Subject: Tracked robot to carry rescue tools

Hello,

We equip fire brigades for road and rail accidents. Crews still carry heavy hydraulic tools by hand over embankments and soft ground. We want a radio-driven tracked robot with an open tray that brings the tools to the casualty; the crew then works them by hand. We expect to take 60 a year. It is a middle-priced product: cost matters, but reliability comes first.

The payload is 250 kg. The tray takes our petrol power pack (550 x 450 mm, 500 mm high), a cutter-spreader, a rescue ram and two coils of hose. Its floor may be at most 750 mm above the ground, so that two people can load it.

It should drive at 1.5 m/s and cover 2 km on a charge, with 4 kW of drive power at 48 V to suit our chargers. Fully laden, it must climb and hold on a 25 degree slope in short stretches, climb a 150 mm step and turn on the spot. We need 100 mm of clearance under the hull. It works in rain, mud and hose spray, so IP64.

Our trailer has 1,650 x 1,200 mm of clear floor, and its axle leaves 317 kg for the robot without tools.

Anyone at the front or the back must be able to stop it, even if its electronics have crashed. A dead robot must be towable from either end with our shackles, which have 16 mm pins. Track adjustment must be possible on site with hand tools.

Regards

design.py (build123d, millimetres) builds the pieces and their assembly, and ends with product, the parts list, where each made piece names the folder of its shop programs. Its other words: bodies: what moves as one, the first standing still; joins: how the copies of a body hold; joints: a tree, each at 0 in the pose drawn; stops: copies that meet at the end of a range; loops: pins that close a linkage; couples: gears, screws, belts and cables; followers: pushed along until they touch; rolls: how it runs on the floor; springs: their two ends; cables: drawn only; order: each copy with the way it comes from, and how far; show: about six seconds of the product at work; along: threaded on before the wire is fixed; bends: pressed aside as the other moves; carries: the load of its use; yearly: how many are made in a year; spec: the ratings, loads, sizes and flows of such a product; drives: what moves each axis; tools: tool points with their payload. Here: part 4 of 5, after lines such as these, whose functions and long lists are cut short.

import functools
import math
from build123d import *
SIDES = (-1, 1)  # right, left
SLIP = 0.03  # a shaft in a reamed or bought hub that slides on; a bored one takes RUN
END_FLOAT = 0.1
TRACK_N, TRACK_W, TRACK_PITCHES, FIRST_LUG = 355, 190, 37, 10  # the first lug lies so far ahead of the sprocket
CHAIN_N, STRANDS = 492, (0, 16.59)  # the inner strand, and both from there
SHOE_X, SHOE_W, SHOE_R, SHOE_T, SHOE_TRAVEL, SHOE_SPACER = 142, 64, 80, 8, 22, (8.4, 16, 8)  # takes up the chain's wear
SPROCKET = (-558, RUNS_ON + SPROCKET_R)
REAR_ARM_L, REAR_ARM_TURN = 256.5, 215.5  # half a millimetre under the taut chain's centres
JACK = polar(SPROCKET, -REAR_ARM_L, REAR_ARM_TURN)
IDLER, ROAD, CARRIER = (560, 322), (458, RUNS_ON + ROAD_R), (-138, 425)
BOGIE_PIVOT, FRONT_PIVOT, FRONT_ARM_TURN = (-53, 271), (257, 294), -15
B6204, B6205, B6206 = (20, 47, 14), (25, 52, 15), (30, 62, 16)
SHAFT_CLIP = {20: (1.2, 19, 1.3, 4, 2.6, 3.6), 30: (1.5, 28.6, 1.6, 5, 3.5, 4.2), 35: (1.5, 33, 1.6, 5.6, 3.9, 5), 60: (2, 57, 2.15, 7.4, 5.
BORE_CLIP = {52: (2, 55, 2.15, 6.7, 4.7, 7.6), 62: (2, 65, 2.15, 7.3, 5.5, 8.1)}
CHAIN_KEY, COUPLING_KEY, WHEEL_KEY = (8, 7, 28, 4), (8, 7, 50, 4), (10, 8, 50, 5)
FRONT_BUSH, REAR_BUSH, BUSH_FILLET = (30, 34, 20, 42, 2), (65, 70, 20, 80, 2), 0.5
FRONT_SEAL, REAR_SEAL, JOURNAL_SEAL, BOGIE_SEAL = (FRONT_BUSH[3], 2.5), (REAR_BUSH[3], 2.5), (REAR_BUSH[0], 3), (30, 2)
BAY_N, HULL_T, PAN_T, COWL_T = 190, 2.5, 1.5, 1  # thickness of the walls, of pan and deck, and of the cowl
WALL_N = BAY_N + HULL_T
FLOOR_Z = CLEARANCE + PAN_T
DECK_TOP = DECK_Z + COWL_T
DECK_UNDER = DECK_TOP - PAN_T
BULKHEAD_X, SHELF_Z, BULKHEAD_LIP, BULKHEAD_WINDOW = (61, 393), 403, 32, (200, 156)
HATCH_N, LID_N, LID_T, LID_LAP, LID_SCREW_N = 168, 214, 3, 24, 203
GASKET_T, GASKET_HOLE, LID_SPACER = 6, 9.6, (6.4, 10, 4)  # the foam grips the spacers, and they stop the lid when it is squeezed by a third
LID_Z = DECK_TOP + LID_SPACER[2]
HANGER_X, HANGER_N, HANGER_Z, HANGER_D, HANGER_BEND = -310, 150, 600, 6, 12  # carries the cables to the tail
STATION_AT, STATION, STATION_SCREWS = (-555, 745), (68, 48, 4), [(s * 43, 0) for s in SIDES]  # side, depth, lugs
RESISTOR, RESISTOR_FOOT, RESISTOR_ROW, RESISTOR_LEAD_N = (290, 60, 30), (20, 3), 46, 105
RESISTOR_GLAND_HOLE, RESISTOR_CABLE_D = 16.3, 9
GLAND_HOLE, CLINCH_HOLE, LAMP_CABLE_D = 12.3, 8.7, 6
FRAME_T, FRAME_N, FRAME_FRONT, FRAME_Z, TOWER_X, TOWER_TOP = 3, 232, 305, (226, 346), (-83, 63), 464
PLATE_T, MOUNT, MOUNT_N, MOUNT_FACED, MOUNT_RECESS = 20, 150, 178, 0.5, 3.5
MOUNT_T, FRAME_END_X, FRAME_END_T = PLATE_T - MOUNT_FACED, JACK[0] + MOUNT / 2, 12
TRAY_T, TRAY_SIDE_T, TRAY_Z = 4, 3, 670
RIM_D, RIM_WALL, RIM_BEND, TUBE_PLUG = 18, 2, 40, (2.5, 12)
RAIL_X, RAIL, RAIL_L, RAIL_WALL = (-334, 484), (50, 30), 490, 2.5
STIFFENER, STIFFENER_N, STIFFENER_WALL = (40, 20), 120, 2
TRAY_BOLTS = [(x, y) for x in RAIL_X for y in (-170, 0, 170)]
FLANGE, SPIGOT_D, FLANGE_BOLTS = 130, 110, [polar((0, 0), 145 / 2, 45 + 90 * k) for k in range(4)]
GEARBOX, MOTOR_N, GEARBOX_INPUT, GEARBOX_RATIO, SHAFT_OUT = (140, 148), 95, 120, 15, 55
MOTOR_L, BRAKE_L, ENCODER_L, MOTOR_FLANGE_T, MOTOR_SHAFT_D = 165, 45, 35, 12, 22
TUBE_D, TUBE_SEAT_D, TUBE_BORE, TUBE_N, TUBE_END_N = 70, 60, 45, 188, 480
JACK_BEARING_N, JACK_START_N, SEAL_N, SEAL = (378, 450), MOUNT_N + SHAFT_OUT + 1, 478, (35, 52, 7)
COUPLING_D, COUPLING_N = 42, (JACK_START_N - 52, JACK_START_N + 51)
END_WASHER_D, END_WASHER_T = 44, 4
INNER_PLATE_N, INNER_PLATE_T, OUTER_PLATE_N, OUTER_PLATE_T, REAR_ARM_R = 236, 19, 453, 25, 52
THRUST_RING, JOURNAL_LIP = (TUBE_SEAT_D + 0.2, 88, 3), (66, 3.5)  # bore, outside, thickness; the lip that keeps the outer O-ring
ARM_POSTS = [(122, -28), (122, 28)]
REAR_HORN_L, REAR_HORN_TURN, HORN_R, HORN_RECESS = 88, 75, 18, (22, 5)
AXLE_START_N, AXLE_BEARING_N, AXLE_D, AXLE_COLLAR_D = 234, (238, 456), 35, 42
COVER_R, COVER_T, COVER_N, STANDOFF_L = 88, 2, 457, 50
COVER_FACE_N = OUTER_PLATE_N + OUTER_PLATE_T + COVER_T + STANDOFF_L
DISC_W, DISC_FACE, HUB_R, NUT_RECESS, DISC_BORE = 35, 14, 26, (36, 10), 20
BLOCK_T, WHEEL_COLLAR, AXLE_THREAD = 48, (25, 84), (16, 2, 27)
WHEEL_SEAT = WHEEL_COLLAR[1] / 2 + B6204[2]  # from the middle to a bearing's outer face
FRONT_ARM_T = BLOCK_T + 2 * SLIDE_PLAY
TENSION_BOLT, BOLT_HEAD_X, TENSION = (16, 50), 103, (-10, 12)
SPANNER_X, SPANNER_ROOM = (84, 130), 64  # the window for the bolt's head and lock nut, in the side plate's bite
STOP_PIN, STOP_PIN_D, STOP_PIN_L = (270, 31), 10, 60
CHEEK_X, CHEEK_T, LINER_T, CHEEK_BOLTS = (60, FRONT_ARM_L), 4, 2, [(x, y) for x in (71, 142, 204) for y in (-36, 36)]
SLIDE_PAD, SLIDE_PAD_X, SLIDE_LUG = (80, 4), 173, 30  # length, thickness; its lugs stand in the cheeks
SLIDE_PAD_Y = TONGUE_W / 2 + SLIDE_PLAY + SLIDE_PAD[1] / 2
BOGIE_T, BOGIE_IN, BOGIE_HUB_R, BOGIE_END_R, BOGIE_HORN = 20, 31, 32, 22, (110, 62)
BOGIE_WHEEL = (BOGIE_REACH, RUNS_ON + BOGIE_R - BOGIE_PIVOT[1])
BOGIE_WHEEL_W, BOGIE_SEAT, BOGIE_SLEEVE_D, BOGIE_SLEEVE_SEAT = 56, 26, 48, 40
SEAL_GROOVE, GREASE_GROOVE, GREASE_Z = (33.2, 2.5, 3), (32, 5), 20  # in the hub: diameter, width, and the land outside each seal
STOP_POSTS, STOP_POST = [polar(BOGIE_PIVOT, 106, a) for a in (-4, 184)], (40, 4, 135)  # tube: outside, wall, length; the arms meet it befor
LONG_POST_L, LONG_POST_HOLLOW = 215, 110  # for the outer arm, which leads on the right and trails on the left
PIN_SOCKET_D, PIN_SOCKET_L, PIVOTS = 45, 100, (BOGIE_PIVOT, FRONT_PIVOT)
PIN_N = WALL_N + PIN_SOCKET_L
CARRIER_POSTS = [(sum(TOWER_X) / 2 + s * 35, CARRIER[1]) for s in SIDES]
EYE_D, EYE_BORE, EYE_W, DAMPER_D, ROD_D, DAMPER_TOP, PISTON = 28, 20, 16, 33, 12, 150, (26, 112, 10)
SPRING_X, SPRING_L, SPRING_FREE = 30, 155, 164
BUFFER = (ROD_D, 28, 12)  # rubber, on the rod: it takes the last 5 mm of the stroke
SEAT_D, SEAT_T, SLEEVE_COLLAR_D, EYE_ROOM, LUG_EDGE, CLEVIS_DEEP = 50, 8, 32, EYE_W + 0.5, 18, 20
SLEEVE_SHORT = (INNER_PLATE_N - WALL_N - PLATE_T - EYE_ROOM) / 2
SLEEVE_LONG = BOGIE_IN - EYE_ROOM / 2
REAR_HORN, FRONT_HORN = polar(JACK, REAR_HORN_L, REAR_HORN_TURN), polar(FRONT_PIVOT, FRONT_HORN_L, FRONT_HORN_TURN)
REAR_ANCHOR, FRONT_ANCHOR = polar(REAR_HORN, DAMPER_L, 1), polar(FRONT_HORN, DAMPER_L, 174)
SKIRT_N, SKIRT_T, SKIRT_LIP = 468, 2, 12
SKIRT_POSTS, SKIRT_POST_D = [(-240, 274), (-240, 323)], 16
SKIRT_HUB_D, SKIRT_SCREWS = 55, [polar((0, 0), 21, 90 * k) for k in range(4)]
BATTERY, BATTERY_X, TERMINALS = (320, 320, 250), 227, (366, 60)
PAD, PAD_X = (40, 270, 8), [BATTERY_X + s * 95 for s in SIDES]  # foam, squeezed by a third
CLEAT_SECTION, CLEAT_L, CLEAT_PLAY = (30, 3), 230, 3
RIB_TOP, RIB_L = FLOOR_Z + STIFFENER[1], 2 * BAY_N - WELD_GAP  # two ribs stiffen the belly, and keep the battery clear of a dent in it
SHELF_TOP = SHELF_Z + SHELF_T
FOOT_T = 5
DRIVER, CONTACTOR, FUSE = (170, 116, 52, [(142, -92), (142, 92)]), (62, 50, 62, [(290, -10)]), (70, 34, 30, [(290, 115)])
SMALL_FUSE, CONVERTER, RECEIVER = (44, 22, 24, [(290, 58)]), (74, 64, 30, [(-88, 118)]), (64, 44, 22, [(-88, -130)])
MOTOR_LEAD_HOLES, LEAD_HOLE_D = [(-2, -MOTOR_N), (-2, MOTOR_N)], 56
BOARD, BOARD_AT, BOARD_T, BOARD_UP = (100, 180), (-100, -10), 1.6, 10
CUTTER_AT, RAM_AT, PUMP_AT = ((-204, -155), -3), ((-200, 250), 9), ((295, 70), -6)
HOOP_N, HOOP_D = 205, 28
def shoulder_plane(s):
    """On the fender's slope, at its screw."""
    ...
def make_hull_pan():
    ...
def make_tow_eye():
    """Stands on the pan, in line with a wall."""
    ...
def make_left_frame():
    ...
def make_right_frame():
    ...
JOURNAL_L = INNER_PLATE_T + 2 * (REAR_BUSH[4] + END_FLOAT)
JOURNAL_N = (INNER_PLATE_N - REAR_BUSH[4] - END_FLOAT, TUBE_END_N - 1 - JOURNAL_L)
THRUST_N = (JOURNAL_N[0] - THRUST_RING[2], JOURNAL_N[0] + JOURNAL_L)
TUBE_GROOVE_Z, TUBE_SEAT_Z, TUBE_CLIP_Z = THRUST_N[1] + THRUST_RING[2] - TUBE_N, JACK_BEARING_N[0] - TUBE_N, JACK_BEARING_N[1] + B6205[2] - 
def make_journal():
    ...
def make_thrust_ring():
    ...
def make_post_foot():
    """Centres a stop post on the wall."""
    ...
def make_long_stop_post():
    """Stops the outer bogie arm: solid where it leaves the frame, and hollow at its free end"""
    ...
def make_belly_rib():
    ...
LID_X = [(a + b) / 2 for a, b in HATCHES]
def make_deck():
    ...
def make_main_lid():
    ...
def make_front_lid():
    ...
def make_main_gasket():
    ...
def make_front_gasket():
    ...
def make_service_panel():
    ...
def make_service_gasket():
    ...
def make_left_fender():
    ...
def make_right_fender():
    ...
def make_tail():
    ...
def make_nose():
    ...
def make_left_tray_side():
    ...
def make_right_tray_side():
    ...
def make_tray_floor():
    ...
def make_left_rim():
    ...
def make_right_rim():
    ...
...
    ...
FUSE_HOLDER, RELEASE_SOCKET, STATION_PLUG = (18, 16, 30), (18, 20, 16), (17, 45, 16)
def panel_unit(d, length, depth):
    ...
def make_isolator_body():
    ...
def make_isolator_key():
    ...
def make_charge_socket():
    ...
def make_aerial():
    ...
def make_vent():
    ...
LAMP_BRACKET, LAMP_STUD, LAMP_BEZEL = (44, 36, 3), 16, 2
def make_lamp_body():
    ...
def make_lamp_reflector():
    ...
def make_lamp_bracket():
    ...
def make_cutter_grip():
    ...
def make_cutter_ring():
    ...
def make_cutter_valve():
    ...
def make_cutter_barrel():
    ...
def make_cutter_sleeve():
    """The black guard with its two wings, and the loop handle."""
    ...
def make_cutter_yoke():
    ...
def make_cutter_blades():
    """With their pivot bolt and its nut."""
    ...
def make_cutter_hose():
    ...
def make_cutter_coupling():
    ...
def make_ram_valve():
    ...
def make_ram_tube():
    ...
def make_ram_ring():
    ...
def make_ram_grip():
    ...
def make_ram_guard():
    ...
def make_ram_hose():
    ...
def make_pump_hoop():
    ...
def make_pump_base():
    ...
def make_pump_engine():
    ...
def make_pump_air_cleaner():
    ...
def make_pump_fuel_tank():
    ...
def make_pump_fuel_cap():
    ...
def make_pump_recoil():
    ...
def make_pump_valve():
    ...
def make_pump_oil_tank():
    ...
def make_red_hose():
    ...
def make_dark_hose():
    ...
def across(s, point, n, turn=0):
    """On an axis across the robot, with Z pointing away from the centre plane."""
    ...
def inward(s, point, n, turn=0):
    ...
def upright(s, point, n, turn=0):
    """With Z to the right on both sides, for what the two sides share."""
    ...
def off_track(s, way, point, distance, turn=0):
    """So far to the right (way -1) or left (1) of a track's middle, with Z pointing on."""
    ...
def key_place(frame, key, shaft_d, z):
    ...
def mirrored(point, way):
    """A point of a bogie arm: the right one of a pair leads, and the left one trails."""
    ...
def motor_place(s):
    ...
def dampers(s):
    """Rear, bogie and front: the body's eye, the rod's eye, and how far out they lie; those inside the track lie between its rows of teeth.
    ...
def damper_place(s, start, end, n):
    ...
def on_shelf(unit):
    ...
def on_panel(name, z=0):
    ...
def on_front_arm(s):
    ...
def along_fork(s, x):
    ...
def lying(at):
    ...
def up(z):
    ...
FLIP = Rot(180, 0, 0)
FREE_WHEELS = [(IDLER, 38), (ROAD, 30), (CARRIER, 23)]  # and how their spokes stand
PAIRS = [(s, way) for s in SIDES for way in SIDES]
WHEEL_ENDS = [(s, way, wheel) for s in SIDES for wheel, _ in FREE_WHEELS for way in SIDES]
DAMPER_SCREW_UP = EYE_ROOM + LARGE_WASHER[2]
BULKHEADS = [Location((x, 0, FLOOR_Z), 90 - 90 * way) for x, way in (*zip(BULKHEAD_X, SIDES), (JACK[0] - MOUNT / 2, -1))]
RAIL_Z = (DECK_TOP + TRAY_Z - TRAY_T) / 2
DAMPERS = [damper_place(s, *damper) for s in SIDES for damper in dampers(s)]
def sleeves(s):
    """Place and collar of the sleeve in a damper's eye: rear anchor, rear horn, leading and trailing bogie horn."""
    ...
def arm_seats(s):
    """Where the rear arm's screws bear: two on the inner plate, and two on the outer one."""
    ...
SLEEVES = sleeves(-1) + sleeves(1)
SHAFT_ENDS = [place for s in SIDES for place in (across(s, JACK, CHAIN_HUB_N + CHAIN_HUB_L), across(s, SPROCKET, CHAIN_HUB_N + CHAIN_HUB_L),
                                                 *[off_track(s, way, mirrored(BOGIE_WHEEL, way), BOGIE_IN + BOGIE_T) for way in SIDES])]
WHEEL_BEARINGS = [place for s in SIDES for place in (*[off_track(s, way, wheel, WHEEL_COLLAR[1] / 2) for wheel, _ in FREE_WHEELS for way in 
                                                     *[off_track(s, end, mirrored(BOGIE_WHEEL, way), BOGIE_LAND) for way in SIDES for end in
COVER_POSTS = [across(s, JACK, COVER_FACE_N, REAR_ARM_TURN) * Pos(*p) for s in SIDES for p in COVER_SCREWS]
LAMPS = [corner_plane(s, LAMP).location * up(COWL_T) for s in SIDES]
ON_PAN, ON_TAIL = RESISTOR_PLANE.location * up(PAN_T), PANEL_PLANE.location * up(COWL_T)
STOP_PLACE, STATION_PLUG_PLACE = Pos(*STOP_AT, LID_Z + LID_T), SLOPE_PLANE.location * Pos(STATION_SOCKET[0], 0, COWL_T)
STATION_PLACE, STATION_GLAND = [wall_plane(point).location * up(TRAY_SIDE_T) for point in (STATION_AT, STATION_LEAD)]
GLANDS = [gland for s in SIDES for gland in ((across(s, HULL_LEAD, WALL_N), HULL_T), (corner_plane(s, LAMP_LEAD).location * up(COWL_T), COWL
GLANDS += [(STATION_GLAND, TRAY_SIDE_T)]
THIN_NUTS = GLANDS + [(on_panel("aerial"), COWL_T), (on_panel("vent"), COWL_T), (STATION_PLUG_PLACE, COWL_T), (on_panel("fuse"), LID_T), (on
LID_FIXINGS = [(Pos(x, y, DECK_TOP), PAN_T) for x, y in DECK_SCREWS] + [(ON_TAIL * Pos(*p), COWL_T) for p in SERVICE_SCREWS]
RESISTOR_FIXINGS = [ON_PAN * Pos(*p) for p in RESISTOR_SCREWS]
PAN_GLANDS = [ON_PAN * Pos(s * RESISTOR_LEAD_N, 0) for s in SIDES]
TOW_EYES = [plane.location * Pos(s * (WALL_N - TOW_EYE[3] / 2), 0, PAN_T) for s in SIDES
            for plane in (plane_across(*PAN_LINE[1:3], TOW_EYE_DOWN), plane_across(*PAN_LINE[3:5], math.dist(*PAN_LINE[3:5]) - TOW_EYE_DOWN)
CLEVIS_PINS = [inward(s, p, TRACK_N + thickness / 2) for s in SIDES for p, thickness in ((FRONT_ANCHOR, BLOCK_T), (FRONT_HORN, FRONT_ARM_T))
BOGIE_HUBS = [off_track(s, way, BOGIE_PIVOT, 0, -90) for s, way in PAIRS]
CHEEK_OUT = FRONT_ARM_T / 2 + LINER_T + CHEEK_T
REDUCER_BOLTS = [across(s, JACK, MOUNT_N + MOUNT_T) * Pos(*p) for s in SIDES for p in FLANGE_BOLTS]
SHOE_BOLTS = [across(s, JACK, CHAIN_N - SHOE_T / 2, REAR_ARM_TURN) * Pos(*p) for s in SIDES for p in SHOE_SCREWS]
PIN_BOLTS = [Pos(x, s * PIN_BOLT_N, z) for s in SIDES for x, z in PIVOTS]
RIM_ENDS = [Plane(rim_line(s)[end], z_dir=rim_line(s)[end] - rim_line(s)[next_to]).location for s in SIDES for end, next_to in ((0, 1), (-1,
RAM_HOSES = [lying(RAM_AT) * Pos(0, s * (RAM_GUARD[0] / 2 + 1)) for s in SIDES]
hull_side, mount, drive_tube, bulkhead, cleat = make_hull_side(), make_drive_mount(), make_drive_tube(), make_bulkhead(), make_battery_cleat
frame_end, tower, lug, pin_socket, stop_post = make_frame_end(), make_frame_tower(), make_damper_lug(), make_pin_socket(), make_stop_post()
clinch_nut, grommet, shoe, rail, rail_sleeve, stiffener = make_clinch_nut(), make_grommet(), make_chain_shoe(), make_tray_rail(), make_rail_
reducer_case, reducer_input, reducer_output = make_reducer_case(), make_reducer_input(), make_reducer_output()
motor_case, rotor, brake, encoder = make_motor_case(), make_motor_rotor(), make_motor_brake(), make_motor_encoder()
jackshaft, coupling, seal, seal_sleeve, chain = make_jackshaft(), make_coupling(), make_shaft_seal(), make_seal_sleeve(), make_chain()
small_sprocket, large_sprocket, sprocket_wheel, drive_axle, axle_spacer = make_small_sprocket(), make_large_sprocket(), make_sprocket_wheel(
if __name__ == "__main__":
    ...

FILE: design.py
    inner_plate, outer_plate, arm_post, end_washer = make_rear_arm_inner(), make_rear_arm_outer(), make_arm_post(), make_end_washer()
    cover_back, cover_band, cover_face, track = make_cover_back(), make_cover_band(), make_cover_face(), make_track()
    bogie_pin, bogie_arm, bogie_hub, bogie_axle, bogie_wheel = make_bogie_pin(), make_bogie_arm(), make_bogie_hub(), make_bogie_axle(), make_bogie_wheel()
    front_pin, front_arm, fork, cheek, stop_pin = make_front_pin(), make_front_arm(), make_fork(), make_cheek_plate(), make_stop_pin()
    carrier_block, carrier_post, wheel_axle, plate_hub, plate_post = make_carrier_block(), make_carrier_post(), make_wheel_axle(), make_side_plate_hub(), make_side_plate_post()
    idler_disc, road_disc, carrier_disc = make_idler_disc(), make_road_disc(), make_carrier_disc()
    damper_body, damper_rod, damper_seat, spring = make_damper_body(), make_damper_rod(), make_damper_seat(), make_damper_spring()
    short_sleeve, long_sleeve, rim_plug, post_plug = make_short_sleeve(), make_long_sleeve(), tube_plug(RIM_D, RIM_WALL), tube_plug(*STOP_POST[:2])
    pad, driver, ram_guard, ram_hose = make_battery_pad(), make_driver(), make_ram_guard(), make_ram_hose()
    gland, resistor_gland, gland_nut = cable_gland(12, GLAND, LAMP_CABLE_D), cable_gland(16, RESISTOR_GLAND, RESISTOR_CABLE_D), plain_nut(16, *JAM_NUT)
    lamp_bracket, lamp_body, lamp_reflector, hoop = make_lamp_bracket(), make_lamp_body(), make_lamp_reflector(), make_pump_hoop()
    journal, thrust_ring, post_foot, long_post, belly_rib, tow_eye = make_journal(), make_thrust_ring(), make_post_foot(), make_long_stop_post(), make_belly_rib(), make_tow_eye()
    wheel_hub, wheel_spacer, clevis_pin, nipple, cover_seal = make_wheel_hub(), make_wheel_spacer(), make_clevis_pin(), make_grease_nipple_nipple(), make_cover_seal()
    liner, slide_pad, plunger, gas_body, gas_rod = make_cheek_liner(), make_slide_pad(), make_spring_plunger(), make_gas_spring_body(), make_gas_spring_rod()
    rear_spring, follower, resistor, stop_head = make_rear_spring(), make_follower_spring(), make_brake_resistor(), make_stop_head()
    thrust_washer, large_washer, buffer, seal_ring = ring(REAR_BUSH[0], *REAR_BUSH[3:]), ring(*LARGE_WASHER), ring(*BUFFER), functools.cache(o_ring)
    lid_nut, pan_nut, tray_nut, jam_nut, horn_nut = cap_nut(6), make_pan_nut(), cap_nut(10), plain_nut(TENSION_BOLT[0], *JAM_NUT), plain_nut(12, *LOCK_NUT[12][:2])
    lid_spacer, shoe_spacer, bonded_seal = ring(*LID_SPACER), ring(*SHOE_SPACER), ring(*BONDED_SEAL)
    cap, button, bolt, nut, inner, outer, key = map(functools.cache, (cap_screw, button_screw, hex_bolt, lock_nut, inner_ring, outer_ring, parallel_key))
    shaft_clip, bore_clip, bush, washer = map(functools.cache, (shaft_circlip, bore_circlip, flanged_bush, lambda d: ring(*WASHER[d])))
    grub, thin_nut, cover_post, board_post = set_screw(6, 8), plain_nut(12, *THIN_NUT), standoff(6, 10, STANDOFF_L, 10, 15), standoff(3, 5.5, BOARD_UP, 6, 6)

    assembly = Compound(children=[
        *[off_track(s, s * way, SPROCKET, TRACK_W / 2, SPROCKET_TURN) * sprocket_wheel for s, way in PAIRS],  # Sprocket wheel
        *[off_track(s, way, ROAD, TRACK_W / 2, FREE_WHEELS[1][1]) * road_disc for s, way in PAIRS],  # Road wheel disc
        *[upright(s, (0, 0), TRACK_N) * track for s in SIDES],  # Track
        *[off_track(s, way, IDLER, TRACK_W / 2, FREE_WHEELS[0][1]) * idler_disc for s, way in PAIRS],  # Idler disc
        *[off_track(s, way, CARRIER, TRACK_W / 2, FREE_WHEELS[2][1]) * carrier_disc for s, way in PAIRS],  # Carrier disc
        *[off_track(s, way, mirrored(BOGIE_WHEEL, way), 0) * bogie_wheel for s, way in PAIRS],  # Bogie wheel

        Pos() * make_hull_pan(),  # Hull pan-1
        *[upright(s, (0, 0), BAY_N + HULL_T / 2) * hull_side for s in SIDES],  # Hull side
        *[across(s, JACK, MOUNT_N) * mount for s in SIDES],  # Drive mount
        *[across(s, JACK, TUBE_N) * drive_tube for s in SIDES],  # Drive tube
        *[Pos(FRAME_END_X, s * (FRAME_N + MOUNT_N) / 2, sum(FRAME_Z) / 2) * frame_end for s in SIDES],  # Frame end
        Pos() * make_right_frame(),  # Right frame-1
        Pos() * make_left_frame(),  # Left frame-1
        *[Location((sum(TOWER_X) / 2, 0, 0), 90 - 90 * s) * tower for s in SIDES],  # Frame tower
        *[upright(s, REAR_ANCHOR, WALL_N + PLATE_T / 2) * lug for s in SIDES],  # Damper lug
        *[across(s, p, PIN_N, 90) * pin_socket for s in SIDES for p in PIVOTS],  # Pin socket
        *[across(s, STOP_POSTS[s < 0], WALL_N) * stop_post for s in SIDES],  # Stop post
        *[inward(s, STOP_POSTS[s < 0], WALL_N) * post_foot for s in SIDES],  # Post foot
        *[across(s, STOP_POSTS[s > 0], WALL_N) * long_post for s in SIDES],  # Long stop post
        *[across(s, STOP_POSTS[k], WALL_N + length) * post_plug for s in SIDES for k, length in ((s < 0, STOP_POST[2]), (s > 0, LONG_POST_L))],  # Post plug
        *[place * bulkhead for place in BULKHEADS],  # Bulkhead
        *[Pos(x, y, SHELF_Z - FRAME_T) * FLIP * clinch_nut for x, y in SHELF_SCREWS],  # Shelf nut
        *[Location((x, 0, (FLOOR_Z + RIB_TOP) / 2), 90) * belly_rib for x in PAD_X],  # Belly rib
        *[Location((BATTERY_X, s * (BATTERY[1] / 2 + CLEAT_PLAY + CLEAT_SECTION[1]), RIB_TOP), 90 + 90 * s) * cleat for s in SIDES],  # Battery cleat
        *[place * tow_eye for place in TOW_EYES],  # Tow eye
        up(DECK_UNDER) * make_deck(),  # Deck-1
        *[Pos(x, y, DECK_UNDER) * FLIP * tray_nut for x, y in TRAY_BOLTS],  # Tray nut
        *[place * up(-wall) * FLIP * lid_nut for place, wall in LID_FIXINGS],  # Lid nut
        *[place * up(-PAN_T) * FLIP * pan_nut for place in RESISTOR_FIXINGS],  # Pan nut
        Pos(HANGER_X, 0, 0) * make_cable_hanger(),  # Cable hanger-1
        Pos() * make_tail(),  # Tail-1
        Pos() * make_right_fender(),  # Right fender-1
        Pos() * make_left_fender(),  # Left fender-1
        Pos() * make_nose(),  # Nose-1
        *[shoulder_plane(s).location * up(COWL_T) * button(8, 16) for s in SIDES],  # Fender screw
        *[shoulder_plane(s).location * FLIP * nut(8) for s in SIDES],  # Fender nut
        Pos(LID_X[0], 0, DECK_TOP) * make_main_gasket(),  # Main gasket-1
        Pos(LID_X[1], 0, DECK_TOP) * make_front_gasket(),  # Front gasket-1
        Pos(LID_X[0], 0, LID_Z) * make_main_lid(),  # Main lid-1
        Pos(LID_X[1], 0, LID_Z) * make_front_lid(),  # Front lid-1
        ON_TAIL * make_service_gasket(),  # Service gasket-1
        ON_TAIL * up(LID_SPACER[2]) * make_service_panel(),  # Service panel-1
        *[place * up(LID_SPACER[2] + LID_T) * washer(6) for place, _ in LID_FIXINGS],  # Lid washer
        *[place * up(LID_SPACER[2] + LID_T + WASHER[6][2]) * button(6, 16) for place, _ in LID_FIXINGS],  # Lid screw
        *[place * lid_spacer for place, _ in LID_FIXINGS],  # Lid spacer

        Pos() * make_tray_floor(),  # Tray floor-1
        Pos() * make_right_tray_side(),  # Right tray side-1
        Pos() * make_left_tray_side(),  # Left tray side-1
        Pos() * make_right_rim(),  # Right rim-1
        Pos() * make_left_rim(),  # Left rim-1
        Pos(FRONT_RIM[0], 0, FRONT_RIM[1]) * make_front_rim(),  # Front rim-1
        *[place * rim_plug for place in RIM_ENDS],  # Rim plug
        *[Location((x, 0, RAIL_Z), 90) * rail for x in RAIL_X],  # Tray rail
        *[Pos(x, y, DECK_TOP) * rail_sleeve for x, y in TRAY_BOLTS],  # Rail sleeve
        *[Pos(sum(RAIL_X) / 2, s * STIFFENER_N, TRAY_Z - TRAY_T - STIFFENER[1] / 2) * stiffener for s in SIDES],  # Tray stiffener
        *[Pos(x, y, TRAY_Z) * button(10, 45) for x, y in TRAY_BOLTS],  # Tray screw

        *[across(s, JACK, 0) * reducer_case for s in SIDES],  # Reducer case
        *[across(s, JACK, 0, JACK_TURN) * reducer_output for s in SIDES],  # Reducer output
        *[motor_place(s) * up(GEARBOX_INPUT) * FLIP * reducer_input for s in SIDES],  # Reducer input
        *[place * bonded_seal for place in REDUCER_BOLTS],  # Bolt seal
        *[place * up(BONDED_SEAL[2]) * bolt(8, 35) for place in REDUCER_BOLTS],  # Reducer bolt
        *[motor_place(s) * motor_case for s in SIDES],  # Motor case
        *[motor_place(s) * rotor for s in SIDES],  # Motor rotor
        *[motor_place(s) * brake for s in SIDES],  # Motor brake
        *[motor_place(s) * encoder for s in SIDES],  # Motor encoder
        *[motor_place(s) * Pos(*p, -MOTOR_FLANGE_T) * FLIP * cap(8, 25) for s in SIDES for p in FLANGE_BOLTS],  # Motor screw
        *[across(s, JACK, 0, JACK_TURN) * jackshaft for s in SIDES],  # Jackshaft
        *[across(s, JACK, COUPLING_N[0], JACK_TURN) * coupling for s in SIDES],  # Coupling
        *[key_place(across(s, JACK, 0, JACK_TURN), COUPLING_KEY, B6205[0], n) * key(COUPLING_KEY, Rectangle) for s in SIDES for n in COUPLING_KEY_N],  # Coupling key
        *[across(s, JACK, COUPLING_KEY_N[1], JACK_TURN) * Rot(0, -90, 0) * up((B6205[0] - SLIP) / 2 + 8) * grub for s in SIDES],  # Coupling screw
        *[across(s, JACK, n) * inner(B6205) for s in SIDES for n in JACK_BEARING_N],  # Jack bearing inner
        *[across(s, JACK, n) * outer(B6205) for s in SIDES for n in JACK_BEARING_N],  # Jack bearing outer
        *[across(s, JACK, TUBE_N + TUBE_CLIP_Z) * bore_clip(52) for s in SIDES],  # Jack circlip
        *[across(s, JACK, SEAL_N - SEAL[2]) * seal for s in SIDES],  # Shaft seal
        *[across(s, JACK, TUBE_N + TUBE_CLIP_Z) * seal_sleeve for s in SIDES],  # Seal sleeve
        *[across(s, JACK, CHAIN_N, JACK_TURN) * small_sprocket for s in SIDES],  # Small sprocket
        *[across(s, SPROCKET, CHAIN_N, SPROCKET_TURN) * large_sprocket for s in SIDES],  # Large sprocket
        *[key_place(across(s, p, 0, turn), CHAIN_KEY, d, CHAIN_KEY_N) * key(CHAIN_KEY, Rectangle) for s in SIDES for p, turn, d in ((JACK, JACK_TURN, B6205[0]), (SPROCKET, SPROCKET_TURN, B6206[0]))],  # Sprocket key
        *[upright(s, JACK, CHAIN_N + STRANDS[s > 0], REAR_ARM_TURN) * chain for s in SIDES],  # Chain
        *[upright(s, JACK, CHAIN_N, REAR_ARM_TURN) * shoe for s in SIDES],  # Chain shoe
        *[place * up(-SHOE_SPACER[2]) * shoe_spacer for place in SHOE_BOLTS],  # Shoe spacer
        *[place * up(SHOE_T) * washer(8) for place in SHOE_BOLTS],  # Shoe washer
        *[place * up(SHOE_T + WASHER[8][2]) * cap(8, 35) for place in SHOE_BOLTS],  # Shoe screw
        *[place * end_washer for place in SHAFT_ENDS],  # End washer
        *[place * up(END_WASHER_T) * button(10, 25) for place in SHAFT_ENDS],  # End screw

        *[upright(s, JACK, INNER_PLATE_N + INNER_PLATE_T / 2, REAR_ARM_TURN) * inner_plate for s in SIDES],  # Rear arm inner
        *[across(s, JACK, OUTER_PLATE_N + OUTER_PLATE_T / 2, REAR_ARM_TURN) * outer_plate for s in SIDES],  # Rear arm outer
        *[place * bush(REAR_BUSH) for s in SIDES for place in (inward(s, JACK, INNER_PLATE_N), across(s, JACK, OUTER_PLATE_N + OUTER_PLATE_T))],  # Rear bush
        *[across(s, JACK, n) * journal for s in SIDES for n in JOURNAL_N],  # Journal
        *[across(s, JACK, n) * thrust_ring for s in SIDES for n in THRUST_N],  # Thrust ring
        *[across(s, JACK, INNER_PLATE_N + INNER_PLATE_T) * thrust_washer for s in SIDES],  # Thrust washer
        *[across(s, JACK, INNER_PLATE_N + INNER_PLATE_T / 2 + way * (JOURNAL_L + INNER_PLATE_T) / 4) * seal_ring(REAR_SEAL) for s, way in PAIRS],  # Rear seal
        *[across(s, JACK, OUTER_PLATE_N + (JOURNAL_LIP[1] + OUTER_PLATE_T - REAR_BUSH[2] + REAR_BUSH[4]) / 2) * seal_ring(JOURNAL_SEAL) for s in SIDES],  # Journal seal
        *[across(s, JACK, TUBE_N + TUBE_GROOVE_Z) * shaft_clip(60) for s in SIDES],  # Rear arm circlip
        *[across(s, JACK, INNER_PLATE_N + INNER_PLATE_T, REAR_ARM_TURN) * Pos(*p) * arm_post for s in SIDES for p in ARM_POSTS],  # Arm post
        *[place * washer(12) for s in SIDES for place in arm_seats(s)],  # Arm washer
        *[place * up(WASHER[12][2]) * cap(12, 45) for s in SIDES for place in arm_seats(s)[:2]],  # Inner arm screw
        *[place * up(WASHER[12][2]) * cap(12, 35) for s in SIDES for place in arm_seats(s)[2:]],  # Outer arm screw
        *[across(s, SPROCKET, 0, SPROCKET_TURN) * drive_axle for s in SIDES],  # Drive axle
        *[across(s, SPROCKET, n) * inner(B6206) for s in SIDES for n in AXLE_BEARING_N],  # Axle bearing inner
        *[across(s, SPROCKET, n) * outer(B6206) for s in SIDES for n in AXLE_BEARING_N],  # Axle bearing outer
        *[inward(s, SPROCKET, AXLE_BEARING_N[0]) * shaft_clip(30) for s in SIDES],  # Axle end circlip
        *[across(s, SPROCKET, AXLE_BEARING_N[1] + B6206[2]) * bore_clip(62) for s in SIDES],  # Axle bearing circlip
        *[key_place(across(s, SPROCKET, 0, SPROCKET_TURN), WHEEL_KEY, AXLE_D, n) * key(WHEEL_KEY) for s in SIDES for n in WHEEL_KEY_N],  # Wheel key
        *[off_track(s, s * way, SPROCKET, TRACK_W / 2) * shaft_clip(35) for s, way in PAIRS],  # Sprocket wheel circlip
        *[across(s, SPROCKET, AXLE_BEARING_N[1] + B6206[2]) * axle_spacer for s in SIDES],  # Axle spacer
        *[across(s, JACK, OUTER_PLATE_N + OUTER_PLATE_T, REAR_ARM_TURN) * cover_back for s in SIDES],  # Cover back
        *[across(s, JACK, OUTER_PLATE_N + OUTER_PLATE_T + COVER_T / 2, REAR_ARM_TURN) * cover_seal for s in SIDES],  # Cover seal
        *[place * up(-STANDOFF_L) * cover_post for place in COVER_POSTS],  # Cover standoff
        *[across(s, JACK, COVER_N, REAR_ARM_TURN) * cover_band for s in SIDES],  # Cover band
        *[across(s, JACK, COVER_FACE_N, REAR_ARM_TURN) * cover_face for s in SIDES],  # Cover face
        *[place * up(COVER_T) * button(6, 12) for place in COVER_POSTS],  # Cover screw

        *[across(s, BOGIE_PIVOT, PIN_N, 90) * bogie_pin for s in SIDES],  # Bogie pin
        *[across(s, FRONT_PIVOT, PIN_N, 90) * front_pin for s in SIDES],  # Front pin
        *[place * up(PIN_SOCKET_D / 2) * bolt(8, 60) for place in PIN_BOLTS],  # Pin bolt
        *[place * FLIP * up(PIN_SOCKET_D / 2) * nut(8) for place in PIN_BOLTS],  # Pin nut
        *[off_track(s, way, BOGIE_PIVOT, BOGIE_IN + BOGIE_T / 2, 90 + 90 * way) * bogie_arm for s, way in PAIRS],  # Bogie arm
        *[place * bogie_hub for place in BOGIE_HUBS],  # Bogie hub
        *[place * up(z) * seal_ring(BOGIE_SEAL) for place in BOGIE_HUBS for z in BOGIE_SEAL_Z],  # Bogie seal
        *[place * Location((BOGIE_SLEEVE_D / 2, 0, GREASE_Z), (0, 90, 0)) * nipple for place in BOGIE_HUBS],  # Grease nipple
        *[off_track(s, way, mirrored(BOGIE_WHEEL, way), 0) * bogie_axle for s, way in PAIRS],  # Bogie axle
        *[off_track(s, -way, mirrored(BOGIE_WHEEL, way), BOGIE_SEAT) * shaft_clip(20) for s, way in PAIRS],  # Bogie circlip

        *[across(s, p, WALL_N) * carrier_post for s in SIDES for p in CARRIER_POSTS],  # Carrier post
        *[upright(s, CARRIER, TRACK_N) * carrier_block for s in SIDES],  # Carrier block
        *[across(s, p, TRACK_N + BLOCK_T / 2) * cap(12, 70) for s in SIDES for p in CARRIER_POSTS],  # Carrier screw
        *[on_front_arm(s) * front_arm for s in SIDES],  # Front arm
        *[off_track(s, way, FRONT_PIVOT, FRONT_ARM_T / 2) * bush(FRONT_BUSH) for s, way in PAIRS],  # Front bush
        *[off_track(s, way, FRONT_PIVOT, (FRONT_ARM_T + FRONT_BUSH[4] + END_FLOAT) / 2) * seal_ring(FRONT_SEAL) for s, way in PAIRS],  # Front seal

        *[on_front_arm(s) * Location((SLIDE_PAD_X, way * SLIDE_PAD_Y, 0), (90, 0, 0)) * slide_pad for s, way in PAIRS],  # Slide pad
        *[on_front_arm(s) * up(-way * (FRONT_ARM_T + LINER_T) / 2) * liner for s, way in PAIRS],  # Cheek liner
        *[on_front_arm(s) * up(-way * (CHEEK_OUT - CHEEK_T / 2)) * cheek for s, way in PAIRS],  # Cheek plate
        *[on_front_arm(s) * Pos(*p, CHEEK_OUT) * cap(6, 70) for s in SIDES for p in CHEEK_BOLTS],  # Cheek screw
        *[on_front_arm(s) * Pos(*p, -CHEEK_OUT) * FLIP * nut(6) for s in SIDES for p in CHEEK_BOLTS],  # Cheek nut
        *[on_front_arm(s) * fork for s in SIDES],  # Fork
        *[on_front_arm(s) * Pos(*STOP_PIN, -STOP_PIN_L / 2) * stop_pin for s in SIDES],  # Stop pin
        *[along_fork(s, BOLT_HEAD_X) * bolt(*TENSION_BOLT) for s in SIDES],  # Tension bolt
        *[along_fork(s, SPANNER_X[0]) * jam_nut for s in SIDES],  # Tension lock nut
        *[along_fork(s, GAS_X) * gas_body for s in SIDES],  # Gas spring body
        *[along_fork(s, GAS_X) * gas_rod for s in SIDES],  # Gas spring rod
        *[along_fork(s, PLUNGER_X) * plunger for s in SIDES],  # Spring plunger
        *[along_fork(s, FOLLOWER_X[0]) * follower for s in SIDES],  # Follower spring
        *[upright(s, wheel, TRACK_N) * wheel_hub for s in SIDES for wheel, _ in FREE_WHEELS],  # Wheel hub
        *[upright(s, wheel, TRACK_N) * wheel_axle for s in SIDES for wheel, _ in FREE_WHEELS],  # Wheel axle
        *[place * inner(B6204) for place in WHEEL_BEARINGS],  # Wheel bearing inner
        *[place * outer(B6204) for place in WHEEL_BEARINGS],  # Wheel bearing outer
        *[off_track(s, way, wheel, WHEEL_SEAT) * FLIP * wheel_spacer for s, way, wheel in WHEEL_ENDS],  # Wheel spacer
        *[off_track(s, way, wheel, TRACK_W / 2 - NUT_RECESS[1]) * washer(16) for s, way, wheel in WHEEL_ENDS],  # Wheel washer
        *[off_track(s, way, wheel, TRACK_W / 2 - NUT_RECESS[1] + WASHER[16][2]) * nut(16) for s, way, wheel in WHEEL_ENDS],  # Wheel nut

        *[place * damper_body for place in DAMPERS],  # Damper body
        *[place * damper_rod for place in DAMPERS],  # Damper rod
        *[place * damper_seat for place in DAMPERS],  # Damper seat
        *[place * up(SPRING_X + SPRING_L - BUFFER[2]) * buffer for place in DAMPERS],  # Damper buffer
        *[damper_place(s, *dampers(s)[0]) * up(SPRING_X) * rear_spring for s in SIDES],  # Rear spring
        *[damper_place(s, *damper) * up(SPRING_X) * spring for s in SIDES for damper in dampers(s)[1:]],  # Damper spring
        *[place * short_sleeve for place, collar in SLEEVES if collar == SLEEVE_SHORT],  # Short sleeve
        *[place * long_sleeve for place, collar in SLEEVES if collar == SLEEVE_LONG],  # Long sleeve
        *[place * up(collar + EYE_ROOM) * large_washer for place, collar in SLEEVES],  # Damper washer
        *[place * FLIP * up(BOGIE_T - HORN_RECESS[1]) * button(12, 80) for place, collar in SLEEVES if collar == SLEEVE_LONG],  # Long damper screw
        *[sleeves(s)[0][0] * up(SLEEVE_SHORT + DAMPER_SCREW_UP) * cap(12, 40) for s in SIDES],  # Short damper screw
        *[across(s, REAR_HORN, INNER_PLATE_N + INNER_PLATE_T - HORN_RECESS[1]) * button(12, 50) for s in SIDES],  # Horn screw
        *[sleeves(s)[1][0] * up(SLEEVE_SHORT + DAMPER_SCREW_UP) * horn_nut for s in SIDES],  # Horn nut
        *[place * up(collar + DAMPER_SCREW_UP) * nut(12) for place, collar in SLEEVES if collar == SLEEVE_LONG],  # Damper nut
        *[place * clevis_pin for place in CLEVIS_PINS],  # Clevis pin
        *[place * up(CLEVIS_GROOVE_Z) * shaft_clip(20) for place in CLEVIS_PINS],  # Clevis circlip

        *[across(s, FRONT_PIVOT, FRONT_HUB_N) * plate_hub for s in SIDES],  # Side plate hub
        *[across(s, FRONT_PIVOT, FRONT_HUB_N + HUB_PILOT + SKIRT_HUB_WEB) * cap(10, 35) for s in SIDES],  # Hub screw
        *[across(s, p, WALL_N) * plate_post for s in SIDES for p in SKIRT_POSTS],  # Side plate post
        Pos() * make_right_side_plate(),  # Right side plate-1
        Pos() * make_left_side_plate(),  # Left side plate-1
        *[across(s, p, SKIRT_N + SKIRT_T) * bolt(8, 20) for s in SIDES for p in SKIRT_POSTS],  # Side plate bolt
        *[across(s, FRONT_PIVOT, SKIRT_N + SKIRT_T) * Pos(*p) * button(6, 12) for s in SIDES for p in SKIRT_SCREWS],  # Side plate screw

        *[Pos(x, 0, z) * pad for z in (RIB_TOP, SHELF_Z - PAD[2]) for x in PAD_X],  # Battery pad
        Pos(BATTERY_X, 0, BATTERY_Z) * make_battery(),  # Battery-1
        up(SHELF_Z) * make_shelf(),  # Shelf-1
        *[Pos(x, y, SHELF_TOP) * cap(6, 16) for x, y in SHELF_SCREWS],  # Shelf screw
        *[Pos(x, y, SHELF_Z) * grommet for x, y in MOTOR_LEAD_HOLES],  # Grommet
        *[place * driver for place in on_shelf(DRIVER)],  # Driver
        on_shelf(CONTACTOR)[0] * make_contactor(),  # Contactor-1
        on_shelf(FUSE)[0] * make_fuse(),  # Fuse-1
        on_shelf(SMALL_FUSE)[0] * make_small_fuse(),  # Charge fuse-1
        on_shelf(CONVERTER)[0] * make_converter(),  # Converter-1
        on_shelf(RECEIVER)[0] * make_receiver(),  # Receiver-1
        *[Pos(x, y, SHELF_TOP + FOOT_T) * cap(4, 10) for x, y in UNIT_SCREWS],  # Unit screw
        *[Pos(x, y, SHELF_TOP) * board_post for x, y in BOARD_POSTS],  # Board standoff
        Pos(*BOARD_AT, SHELF_TOP + BOARD_UP) * make_control_board(),  # Control board-1
        *[Pos(x, y, SHELF_TOP + BOARD_UP + BOARD_T) * cap(3, 6) for x, y in BOARD_POSTS],  # Board screw
        *[ON_PAN * Pos(0, s * RESISTOR_ROW) * resistor for s in SIDES],  # Brake resistor
        *[place * up(RESISTOR_FOOT[1]) * button(6, 12) for place in RESISTOR_FIXINGS],  # Resistor screw
        STOP_PLACE * make_stop_body(),  # Stop button body-1
        STOP_PLACE * stop_head,  # Stop button head-1
        STOP_PLACE * up(-LID_T) * FLIP * ring(STOP_BUTTON[2], 29, PANEL_NUT_H),  # Stop button nut-1
        STOP_PLACE * make_stop_contacts(),  # Stop button contacts-1
        STATION_PLACE * make_stop_station(),  # Stop station-1
        STATION_PLACE * up(STATION[1]) * stop_head,  # Stop station head-1
        *[STATION_PLACE * Pos(*p, -TRAY_SIDE_T) * FLIP * button(6, 16) for p in STATION_SCREWS],  # Station screw
        *[STATION_PLACE * Pos(*p, STATION[2]) * nut(6) for p in STATION_SCREWS],  # Station nut
        STATION_PLUG_PLACE * panel_unit(*STATION_PLUG),  # Station plug-1
        on_panel("fuse") * panel_unit(*FUSE_HOLDER),  # Converter fuse-1
        on_panel("release") * panel_unit(*RELEASE_SOCKET),  # Release socket-1
        on_panel("isolator") * make_isolator_body(),  # Isolator body-1
        on_panel("isolator") * plain_nut(30, 38, PANEL_NUT_H),  # Isolator nut-1
        on_panel("isolator") * make_isolator_key(),  # Isolator key-1
        on_panel("socket") * make_charge_socket(),  # Charge socket-1
        on_panel("socket", -LID_T) * FLIP * plain_nut(28, 34, PANEL_NUT_H),  # Charge socket nut-1
        on_panel("aerial") * make_aerial(),  # Aerial-1
        on_panel("vent") * make_vent(),  # Vent-1
        *[place * gland for place, _ in GLANDS],  # Gland
        *[place * up(-wall) * FLIP * thin_nut for place, wall in THIN_NUTS],  # Thin nut
        *[place * resistor_gland for place in PAN_GLANDS],  # Resistor gland
        *[place * up(-PAN_T) * FLIP * gland_nut for place in PAN_GLANDS],  # Resistor gland nut
        *[place * lamp_bracket for place in LAMPS],  # Lamp bracket
        *[place * lamp_body for place in LAMPS],  # Lamp body
        *[place * lamp_reflector for place in LAMPS],  # Lamp reflector
        *[place * up(-COWL_T) * FLIP * nut(8) for place in LAMPS],  # Lamp nut

        lying(CUTTER_AT) * make_cutter_barrel(),  # Cutter barrel-1
        lying(CUTTER_AT) * make_cutter_valve(),  # Cutter valve-1
        lying(CUTTER_AT) * make_cutter_ring(),  # Cutter ring-1
        lying(CUTTER_AT) * make_cutter_grip(),  # Cutter grip-1
        lying(CUTTER_AT) * make_cutter_hose(),  # Cutter hose-1
        lying(CUTTER_AT) * make_cutter_coupling(),  # Cutter coupling-1
        lying(CUTTER_AT) * make_cutter_sleeve(),  # Cutter sleeve-1
        lying(CUTTER_AT) * make_cutter_yoke(),  # Cutter yoke-1
        lying(CUTTER_AT) * make_cutter_blades(),  # Cutter blades-1
        lying(RAM_AT) * make_ram_tube(),  # Ram tube-1
        lying(RAM_AT) * make_ram_valve(),  # Ram valve-1
        lying(RAM_AT) * make_ram_ring(),  # Ram ring-1
        lying(RAM_AT) * make_ram_grip(),  # Ram grip-1
        *[place * ram_guard for place in RAM_HOSES],  # Ram guard
        RAM_HOSES[0] * ram_hose,  # Ram return hose-1
        RAM_HOSES[1] * ram_hose,  # Ram pressure hose-1
        *[lying(PUMP_AT) * Pos(0, s * HOOP_N) * hoop for s in SIDES],  # Pump hoop
        lying(PUMP_AT) * make_pump_base(),  # Pump base-1
        lying(PUMP_AT) * make_pump_engine(),  # Pump engine-1
        lying(PUMP_AT) * make_pump_air_cleaner(),  # Pump air cleaner-1
        lying(PUMP_AT) * make_pump_fuel_tank(),  # Pump fuel tank-1
        lying(PUMP_AT) * make_pump_fuel_cap(),  # Pump fuel cap-1
        lying(PUMP_AT) * make_pump_recoil(),  # Pump recoil cover-1
        lying(PUMP_AT) * make_pump_valve(),  # Pump valve block-1
        lying(PUMP_AT) * make_pump_oil_tank(),  # Pump oil tank-1
        Pos() * make_red_hose(),  # Pressure hose-1
        Pos() * make_dark_hose(),  # Return hose-1
    ])


# ---------------------------------------------------------------- Product: pieces

RED, BLACK, BLACK_ANODISED = "#b01e24 paint", "black paint", "#1e1e20 anodised aluminium"
STEEL, SHAFT, ALLOY = "structural steel S355", "steel C45", "aluminium 6061-T6"
SIDE_NAME = {-1: "right", 1: "left"}


def made(material, finish, *names, **words):
    return {name: {"folder": name.lower().replace(" ", "_"), "material": material, "finish": finish, **words} for name in names}


def standard(bought, *names, **words):
    return {name: {"bought": bought, **words} for name in names}


def unit(bought, *parts, threads={}, **words):
    """A bought unit from its (name, material, finish, grams) parts."""
    return {name: {"bought": bought, "material": material, "finish": finish, "grams": grams, **({"threads": threads[name]} if name in threads else {}), **words}
            for name, material, finish, grams in parts}


def thread(male, d, pitch, start, end, at=(0, 0)):
    return {"male": male, "d": d, "pitch": pitch, "from": [*at, start], "to": [*at, end]}


def circlip(name, d, table, grams):
    kind = "shaft circlip DIN 471" if table is SHAFT_CLIP else "bore circlip DIN 472"
    return unit(f"{kind} {d} x {table[d][0]}, groove {table[d][1]} x {table[d][2]}", (name, "spring steel", "blackened steel", grams))


def weld_nut(name, d, grams, form="closed"):
    return unit(f"unplated cap nut for welding, M{d}, {form}", (name, "mild steel", "steel", grams), threads={name: [thread(False, d, PITCH[d], 0, CAP_NUT[d][3])]})


def horn_screw(name, length, grams):
    return unit(f"button head screw M12 x {length}, class 10.9", (name, "steel", "blackened steel", grams), threads={name: [thread(True, 12, PITCH[12], 0, -length)]})


def key_piece(name, key, grams, form="A"):
    return unit(f"parallel key DIN6885 {form} {key[0]} x {key[1]} x {key[2]}, steel C45", (name, SHAFT, "bright steel", grams))


def bush_piece(name, size, grams):
    return unit(f"flanged plain bush {size[0]} x {size[1]} x {size[2]}, flange {size[3]}, self-lubricating plastic", (name, "PA6-GF30", "dark grey plastic", grams))


def seal_piece(name, size):
    return standard(f"ORING {size[0]}x{size[1]}", name)


def panel_piece(bought, name, size, grams):
    return unit(bought, (name, "pa6", "black plastic", grams), threads={name: [thread(True, 12, 1.5, -size[2], 0)]})


REDUCER_THREADS = ([thread(False, 8, 1.25, MOUNT_N, MOUNT_N - FLANGE_TAP, p) for p in FLANGE_BOLTS]
                   + [{"male": False, "d": 8, "pitch": 1.25, "from": [GEARBOX_INPUT, y, MOTOR_N + z], "to": [GEARBOX_INPUT - FLANGE_TAP, y, MOTOR_N + z]} for y, z in FLANGE_BOLTS])

PIECES = {
    **made(STEEL, RED, "Hull pan", "Hull side", "Bulkhead", "Battery cleat", "Deck", "Cable hanger", "Tail", "Right fender", "Left fender", "Nose", "Cheek plate"),
    **made("aluminium 5052-H32", RED, "Tray floor", "Right tray side", "Left tray side", "Right rim", "Left rim", "Right side plate", "Left side plate", "Cover band", "Cover face"),
    **made(ALLOY, RED, "Front rim", "Tray rail", "Rail sleeve", "Tray stiffener"),
    **made(STEEL, RED, "Drive mount", "Drive tube", "Frame end", "Right frame", "Left frame", "Frame tower", "Damper lug", "Pin socket", "Stop post", "Carrier post", "Side plate post",
           "Long stop post", "Post foot", "Belly rib", "Tow eye"),
    **made(STEEL, "blackened steel", "End washer"),  # this finish is black passivated zinc on all made pieces
    **made("wear steel 450 HB", "blackened steel", "Chain shoe"),
    **made("aluminium 5052-H32", BLACK, "Main lid", "Front lid", "Service panel", "Cover back"),
    **made("aluminium 5052-H32", "aluminium", "Shelf"),
    **made("foam", "black rubber", "Main gasket", "Front gasket", "Service gasket", "Battery pad"),  # closed-cell EPDM
    **made(SHAFT, "blackened steel", "Jackshaft", "Drive axle", "Coupling", "Axle spacer", "Bogie pin", "Front pin", "Bogie axle", "Wheel axle", "Wheel spacer", "Clevis pin"),
    **made("stainless steel 304", "stainless steel", "Seal sleeve", "Journal", "Thrust ring"),
    **made("acetal (POM)", "black plastic", "Slide pad", "Cheek liner"),
    **made("alloy steel 42CrMo4", "blackened steel", "Short sleeve", "Long sleeve"),
    **made(ALLOY, BLACK_ANODISED, "Rear arm inner", "Rear arm outer", "Bogie arm", "Carrier block", "Fork", "Arm post", "Side plate hub", "Bogie wheel", "Wheel hub", "Spring plunger"),
    **made(ALLOY, RED, "Front arm", threads=[{"male": False, "d": 16, "pitch": PITCH[16], "from": [SPANNER_X[0], 0, 0], "to": [SPANNER_X[0] - TENSION_TAP, 0, 0]}]),
    **made(ALLOY, "aluminium", "Idler disc", "Road wheel disc", "Carrier disc", "Sprocket wheel", inside=BLACK),
    **made("phosphor bronze", "bronze", "Bogie hub"),
    **made("spring steel", BLACK, "Damper spring", "Rear spring", "Follower spring"),
    **made("FR4", "green plastic", "Control board"),

    # every screw without a lock nut goes in with medium threadlocker
    **standard("ISO7380 M6x12", "Cover screw", "Side plate screw", "Resistor screw", finish="stainless steel"), **standard("ISO7380 M6x16", "Lid screw", "Station screw", finish="stainless steel"),
    **standard("ISO7380 M8x16", "Fender screw", finish="stainless steel"),
    **horn_screw("Horn screw", 50, 55), **horn_screw("Long damper screw", 80, 78),
    **standard("ISO7380 M10x25", "End screw", finish="blackened steel"), **standard("ISO7380 M10x45", "Tray screw", finish="stainless steel"),
    **standard("ISO4762 M3x6", "Board screw"), **standard("ISO4762 M4x10", "Unit screw"), **standard("ISO4762 M6x16", "Shelf screw"), **standard("ISO4762 M6x70", "Cheek screw"),
    **standard("ISO4762 M8x25", "Motor screw"), **standard("ISO4762 M8x35", "Shoe screw"), **standard("ISO4762 M10x35", "Hub screw", finish="blackened steel"),
    **standard("ISO4762 M12x40", "Short damper screw", finish="blackened steel"),
    **standard("ISO4762 M12x35", "Outer arm screw"), **standard("ISO4762 M12x45", "Inner arm screw"), **standard("ISO4762 M12x70", "Carrier screw", finish="blackened steel"),
    **standard("ISO4017 M8x20", "Side plate bolt"), **standard("ISO4017 M16x50", "Tension bolt"), **standard("ISO4026 M6x8", "Coupling screw"), **standard("ISO4017 M8x35", "Reducer bolt"),
    **standard("ISO4017 M8x60", "Pin bolt"),
    **standard("ISO7040 M6", "Cheek nut", "Station nut"), **standard("ISO7040 M8", "Lamp nut", "Pin nut", "Fender nut"), **standard("ISO7040 M12", "Damper nut"), **standard("ISO7040 M16", "Wheel nut"),
    **standard("ISO4032 M12", "Horn nut"), **standard("ISO4035 M16", "Tension lock nut"), **standard("ISO4035 M12x1.5", "Thin nut"), **standard("CLINCH M6", "Shelf nut"), **standard("GLAND M12", "Gland", finish="light grey plastic"),
    **standard("GLAND M16", "Resistor gland", finish="light grey plastic"), **standard("ISO4035 M16x1.5", "Resistor gland nut"),
    **standard("ISO7089 M6", "Lid washer", finish="stainless steel"), **standard("ISO7089 M8", "Shoe washer"), **standard("ISO7089 M12", "Arm washer"), **standard("ISO7089 M16", "Wheel washer"),
    **unit("large washer ISO 7093, 13 x 37 x 3, 300 HV", ("Damper washer", "steel", "zinc steel", 22)),
    **unit("steel spacer 6.4 x 10 x 4", ("Lid spacer", "steel", "zinc steel", 1.5)), **unit("steel spacer 8.4 x 16 x 8", ("Shoe spacer", "steel", "zinc steel", 9)),
    **unit("bonded seal M8, 8.7 x 14 x 1, nitrile, 400 bar", ("Bolt seal", "steel", "zinc steel", 0.55)),  # steel ring and rubber lip as one
    **unit("slotted spring pin ISO 8752 10 x 60, heavy duty, 70 kN", ("Stop pin", "spring steel", "blackened steel", 23)),
    **unit("rubber grommet for a 56 mm hole, 56 x 46, 6 mm panel", ("Grommet", "rubber", "black rubber", 17), flexible=True),
    **standard("BEARING 6204", "Wheel bearing inner", "Wheel bearing outer"), **standard("BEARING 6205", "Jack bearing inner", "Jack bearing outer"),
    **unit("sealed ball bearing 6206-2RS, 30 x 62 x 16", ("Axle bearing inner", "steel", "steel", 65), ("Axle bearing outer", "steel", "steel", 135)),
    **circlip("Bogie circlip", 20, SHAFT_CLIP, 1.3), **circlip("Axle end circlip", 30, SHAFT_CLIP, 3.2), **circlip("Sprocket wheel circlip", 35, SHAFT_CLIP, 4.1),
    **circlip("Rear arm circlip", 60, SHAFT_CLIP, 13), **circlip("Clevis circlip", 20, SHAFT_CLIP, 1.3), **circlip("Jack circlip", 52, BORE_CLIP, 8.8), **circlip("Axle bearing circlip", 62, BORE_CLIP, 12),
    **key_piece("Sprocket key", CHAIN_KEY, 12, "B"), **key_piece("Coupling key", COUPLING_KEY, 22, "B"), **key_piece("Wheel key", WHEEL_KEY, 30),
    **bush_piece("Front bush", FRONT_BUSH, 7), **bush_piece("Rear bush", REAR_BUSH, 19),
    **unit("thrust washer 65 x 80 x 2, self-lubricating plastic", ("Thrust washer", "PA6-GF30", "dark grey plastic", 5)),
    **seal_piece("Front seal", FRONT_SEAL), **seal_piece("Rear seal", REAR_SEAL), **seal_piece("Journal seal", JOURNAL_SEAL), **seal_piece("Bogie seal", BOGIE_SEAL),
    **unit("grease nipple M6, DIN 71412 A, straight", ("Grease nipple", "zinc steel", "zinc steel", 3.1), threads={"Grease nipple": [thread(True, 6, PITCH[6], -GREASE_NIPPLE_DEEP, 0)]}),
    **unit("edge sealing trim for 2 mm sheet, nbr, 1060 long", ("Cover seal", "rubber NBR", "black rubber", 45)),
    **unit("rotary shaft seal 35 x 52 x 7, type A, nbr", ("Shaft seal", "rubber", "black rubber", 18)),
    **unit("ribbed plastic insert for 18 x 2 tube", ("Rim plug", "HDPE", "#b01e24 plastic", 2)), **unit("ribbed plastic insert for 40 x 4 tube", ("Post plug", "HDPE", "black plastic", 9)),
    **weld_nut("Lid nut", 6, 5), **weld_nut("Pan nut", 6, 8, "closed, with flange"), **weld_nut("Tray nut", 10, 20),  # no screw hole leads into the bay
    **unit("steel standoff M6, 50 long, male-female", ("Cover standoff", "steel", "zinc steel", 33),
           threads={"Cover standoff": [thread(True, 6, 1, 0, -10), thread(False, 6, 1, STANDOFF_L, STANDOFF_L - 15)]}),
    **unit("brass board standoff M3, 10 long, male-female", ("Board standoff", "brass", "brass", 2.2),
           threads={"Board standoff": [thread(True, 3, 0.5, 0, -6), thread(False, 3, 0.5, BOARD_UP, BOARD_UP - 6)]}),

    **unit("rubber track 190 x 84.5 x 37, cord reinforced", ("Track", "rubber", "black rubber", 20000)),
    **unit("duplex roller chain ISO 606 10B-2, 50 links with a connecting link", ("Chain", "steel", "steel", 1470)),
    **unit("sprocket 10B-2, 13 teeth, with taper bush 1108, bore 25, keyway 8", ("Small sprocket", SHAFT, "steel", 480)),
    **unit("sprocket 10B-2, 22 teeth, with taper bush 1610, bore 30, keyway 8", ("Large sprocket", SHAFT, "steel", 1690)),
    **unit("oil damper with spring seats and bump rubber, 220 between eyes, stroke 34", ("Damper body", "steel", BLACK, 470), ("Damper rod", "steel", "chrome", 230), ("Damper seat", "aluminium", BLACK, 23),
           ("Damper buffer", "rubber", "black rubber", 7),
           threads={"Damper body": [thread(True, DAMPER_D, 1.5, DAMPER_NECK, DAMPER_THREAD)], "Damper seat": [thread(False, DAMPER_D, 1.5, SPRING_X - SEAT_T, SPRING_X)]}),
    **unit("nitrogen gas spring 32 x 98, stroke 32, 3600 N rising to 5900 N", ("Gas spring body", "steel", "blackened steel", 250), ("Gas spring rod", "steel", "chrome", 95)),
    **unit("right-angle hypoid gearbox 15:1, 140 frame, 200 N m", ("Reducer case", "aluminium", "grey paint", 6000), ("Reducer input", "steel", "steel", 660), ("Reducer output", "steel", "steel", 1750),
           threads={"Reducer case": REDUCER_THREADS}),
    **unit("servo motor 130 frame, 48 V 2000 W 3000 rpm, with 24 V 20 N m spring brake and 2500-line encoder", ("Motor case", "aluminium", BLACK, 5000), ("Motor rotor", "steel", "steel", 2600),
           ("Motor brake", "steel", BLACK, 1500), ("Motor encoder", "aluminium", BLACK, 400)),
    **unit("lithium iron phosphate battery 48 V 40 Ah, 100 A, 200 A peak, case 320 x 320 x 250, with protection board and thermistor", ("Battery", "steel", "blue paint", 23000)),
    **unit("servo driver 48 V, 50 A, 120 A peak, CAN bus, with enable input and 30 A brake chopper", ("Driver", "aluminium", BLACK_ANODISED, 1200)),
    **unit("brake resistor 2 ohm 500 W, 1600 W for 40 s, aluminium case, IP65, with thermostat", ("Brake resistor", "aluminium", "aluminium", 950)),
    **unit("sealed DC contactor 200 A with precharge and mirror contact, coil 24 V 3 W", ("Contactor", "pa6", "black plastic", 430)),
    **unit("fuse 150 A 80 V in a covered holder", ("Fuse", "pa6", "black plastic", 110)),
    **unit("blade fuse 30 A 80 V in a covered holder", ("Charge fuse", "pa6", "black plastic", 25)),
    **panel_piece("fuse 8 A 125 V DC in a panel holder, IP67", "Converter fuse", FUSE_HOLDER, 12),
    **panel_piece("panel socket, 2 poles 24 V 4 A, with screw cap, IP67", "Release socket", RELEASE_SOCKET, 14),
    **panel_piece("panel socket with its plug, 4 poles 24 V 4 A, IP67", "Station plug", STATION_PLUG, 25),
    **unit("emergency stop station 68 x 68, latching, 2 NC contacts 24 V 6 A, IP65", ("Stop station", "pc", "yellow plastic", 150), ("Stop station head", "pa6", "red plastic", 14)),
    **unit("DC converter 48 V to 24 V 5 A, short-circuit proof", ("Converter", "aluminium", "aluminium", 280)),
    **unit("radio control receiver 5 V, S.BUS", ("Receiver", "abs", "black plastic", 70)),
    **unit("latching emergency stop button, 22 hole, 2 NC contacts 24 V 6 A, IP65", ("Stop button body", "pa6", "black plastic", 14), ("Stop button head", "pa6", "red plastic", 14),
           ("Stop button nut", "pa6", "grey plastic", 4), ("Stop button contacts", "pa6", "grey plastic", 28),
           threads={"Stop button body": [thread(True, STOP_BUTTON[2], 1.5, -STOP_BUTTON[3], 0)], "Stop button nut": [thread(False, STOP_BUTTON[2], 1.5, 0, PANEL_NUT_H)]}),
    **unit("battery isolator switch 48 V 200 A, IP66", ("Isolator body", "pa6", "black plastic", 190), ("Isolator nut", "pa6", "black plastic", 5), ("Isolator key", "pa6", "red plastic", 9),
           threads={"Isolator body": [thread(True, 30, 1.5, -LID_T, ISOLATOR[2])], "Isolator nut": [thread(False, 30, 1.5, 0, PANEL_NUT_H)]}),
    **unit("charging socket 60 V 25 A with screw cap, IP67", ("Charge socket", "pa6", "black plastic", 60), ("Charge socket nut", "pa6", "black plastic", 3),
           threads={"Charge socket": [thread(True, 28, 1.5, -SOCKET[2], 0)], "Charge socket nut": [thread(False, 28, 1.5, 0, PANEL_NUT_H)]}),
    **unit("stub aerial 2.4 GHz, M12 foot", ("Aerial", "abs", "black plastic", 22), threads={"Aerial": [thread(True, 12, 1.5, -12, 0)]}),
    **unit("pressure vent plug M12 x 1.5", ("Vent", "pa6", "black plastic", 3), threads={"Vent": [thread(True, 12, 1.5, -10, 0)]}),
    **unit("LED spot lamp 24 V 15 W, IP67, on a bracket", ("Lamp body", "aluminium", BLACK, 480), ("Lamp reflector", "pc", "chrome", 40), ("Lamp bracket", "steel", "zinc steel", 75),
           threads={"Lamp bracket": [thread(True, 8, 1.25, -LAMP_STUD, 0)]}),

    # what the robot carries
    **unit("hydraulic cutter-spreader, 720 bar", ("Cutter barrel", "aluminium", "#b39a62 anodised aluminium", 4800), ("Cutter valve", "aluminium", "aluminium", 600), ("Cutter ring", "pa6", "#a8443a plastic", 160),
           ("Cutter grip", "aluminium", "#2a4f96 paint", 500), ("Cutter hose", "rubber", "#b0453a rubber", 350), ("Cutter coupling", "steel", "zinc steel", 180), ("Cutter sleeve", "aluminium", BLACK, 4600),
           ("Cutter yoke", "aluminium", "#9a8460 anodised aluminium", 1400), ("Cutter blades", "steel", "steel", 2900), prop=True),
    **unit("hydraulic rescue ram, 720 bar", ("Ram tube", "steel", BLACK, 10500), ("Ram valve", "aluminium", "aluminium", 2300), ("Ram ring", "pa6", "#a8443a plastic", 220), ("Ram grip", "aluminium", "#2a4f96 paint", 650),
           ("Ram guard", "steel", "blackened steel", 90), ("Ram return hose", "rubber", "#1f4038 rubber", 170), ("Ram pressure hose", "rubber", "#8e3a36 rubber", 170), prop=True),
    **unit("petrol hydraulic power pack, 720 bar", ("Pump hoop", "steel", "stainless steel", 1800), ("Pump base", "steel", "dark grey paint", 2400), ("Pump engine", "aluminium", "#2c2c2e paint", 13500), ("Pump air cleaner", "pp", "black plastic", 700),
           ("Pump fuel tank", "steel", "#a4a8ae paint", 2200), ("Pump fuel cap", "pa6", "black plastic", 120), ("Pump recoil cover", "steel", RED, 1100), ("Pump valve block", "aluminium", "aluminium", 6500),
           ("Pump oil tank", "aluminium", "#8f8a86 paint", 5500), prop=True),
    **unit("hydraulic pressure hose 720 bar, 7 m", ("Pressure hose", "rubber", "#9c3c40 rubber", 2400), prop=True),
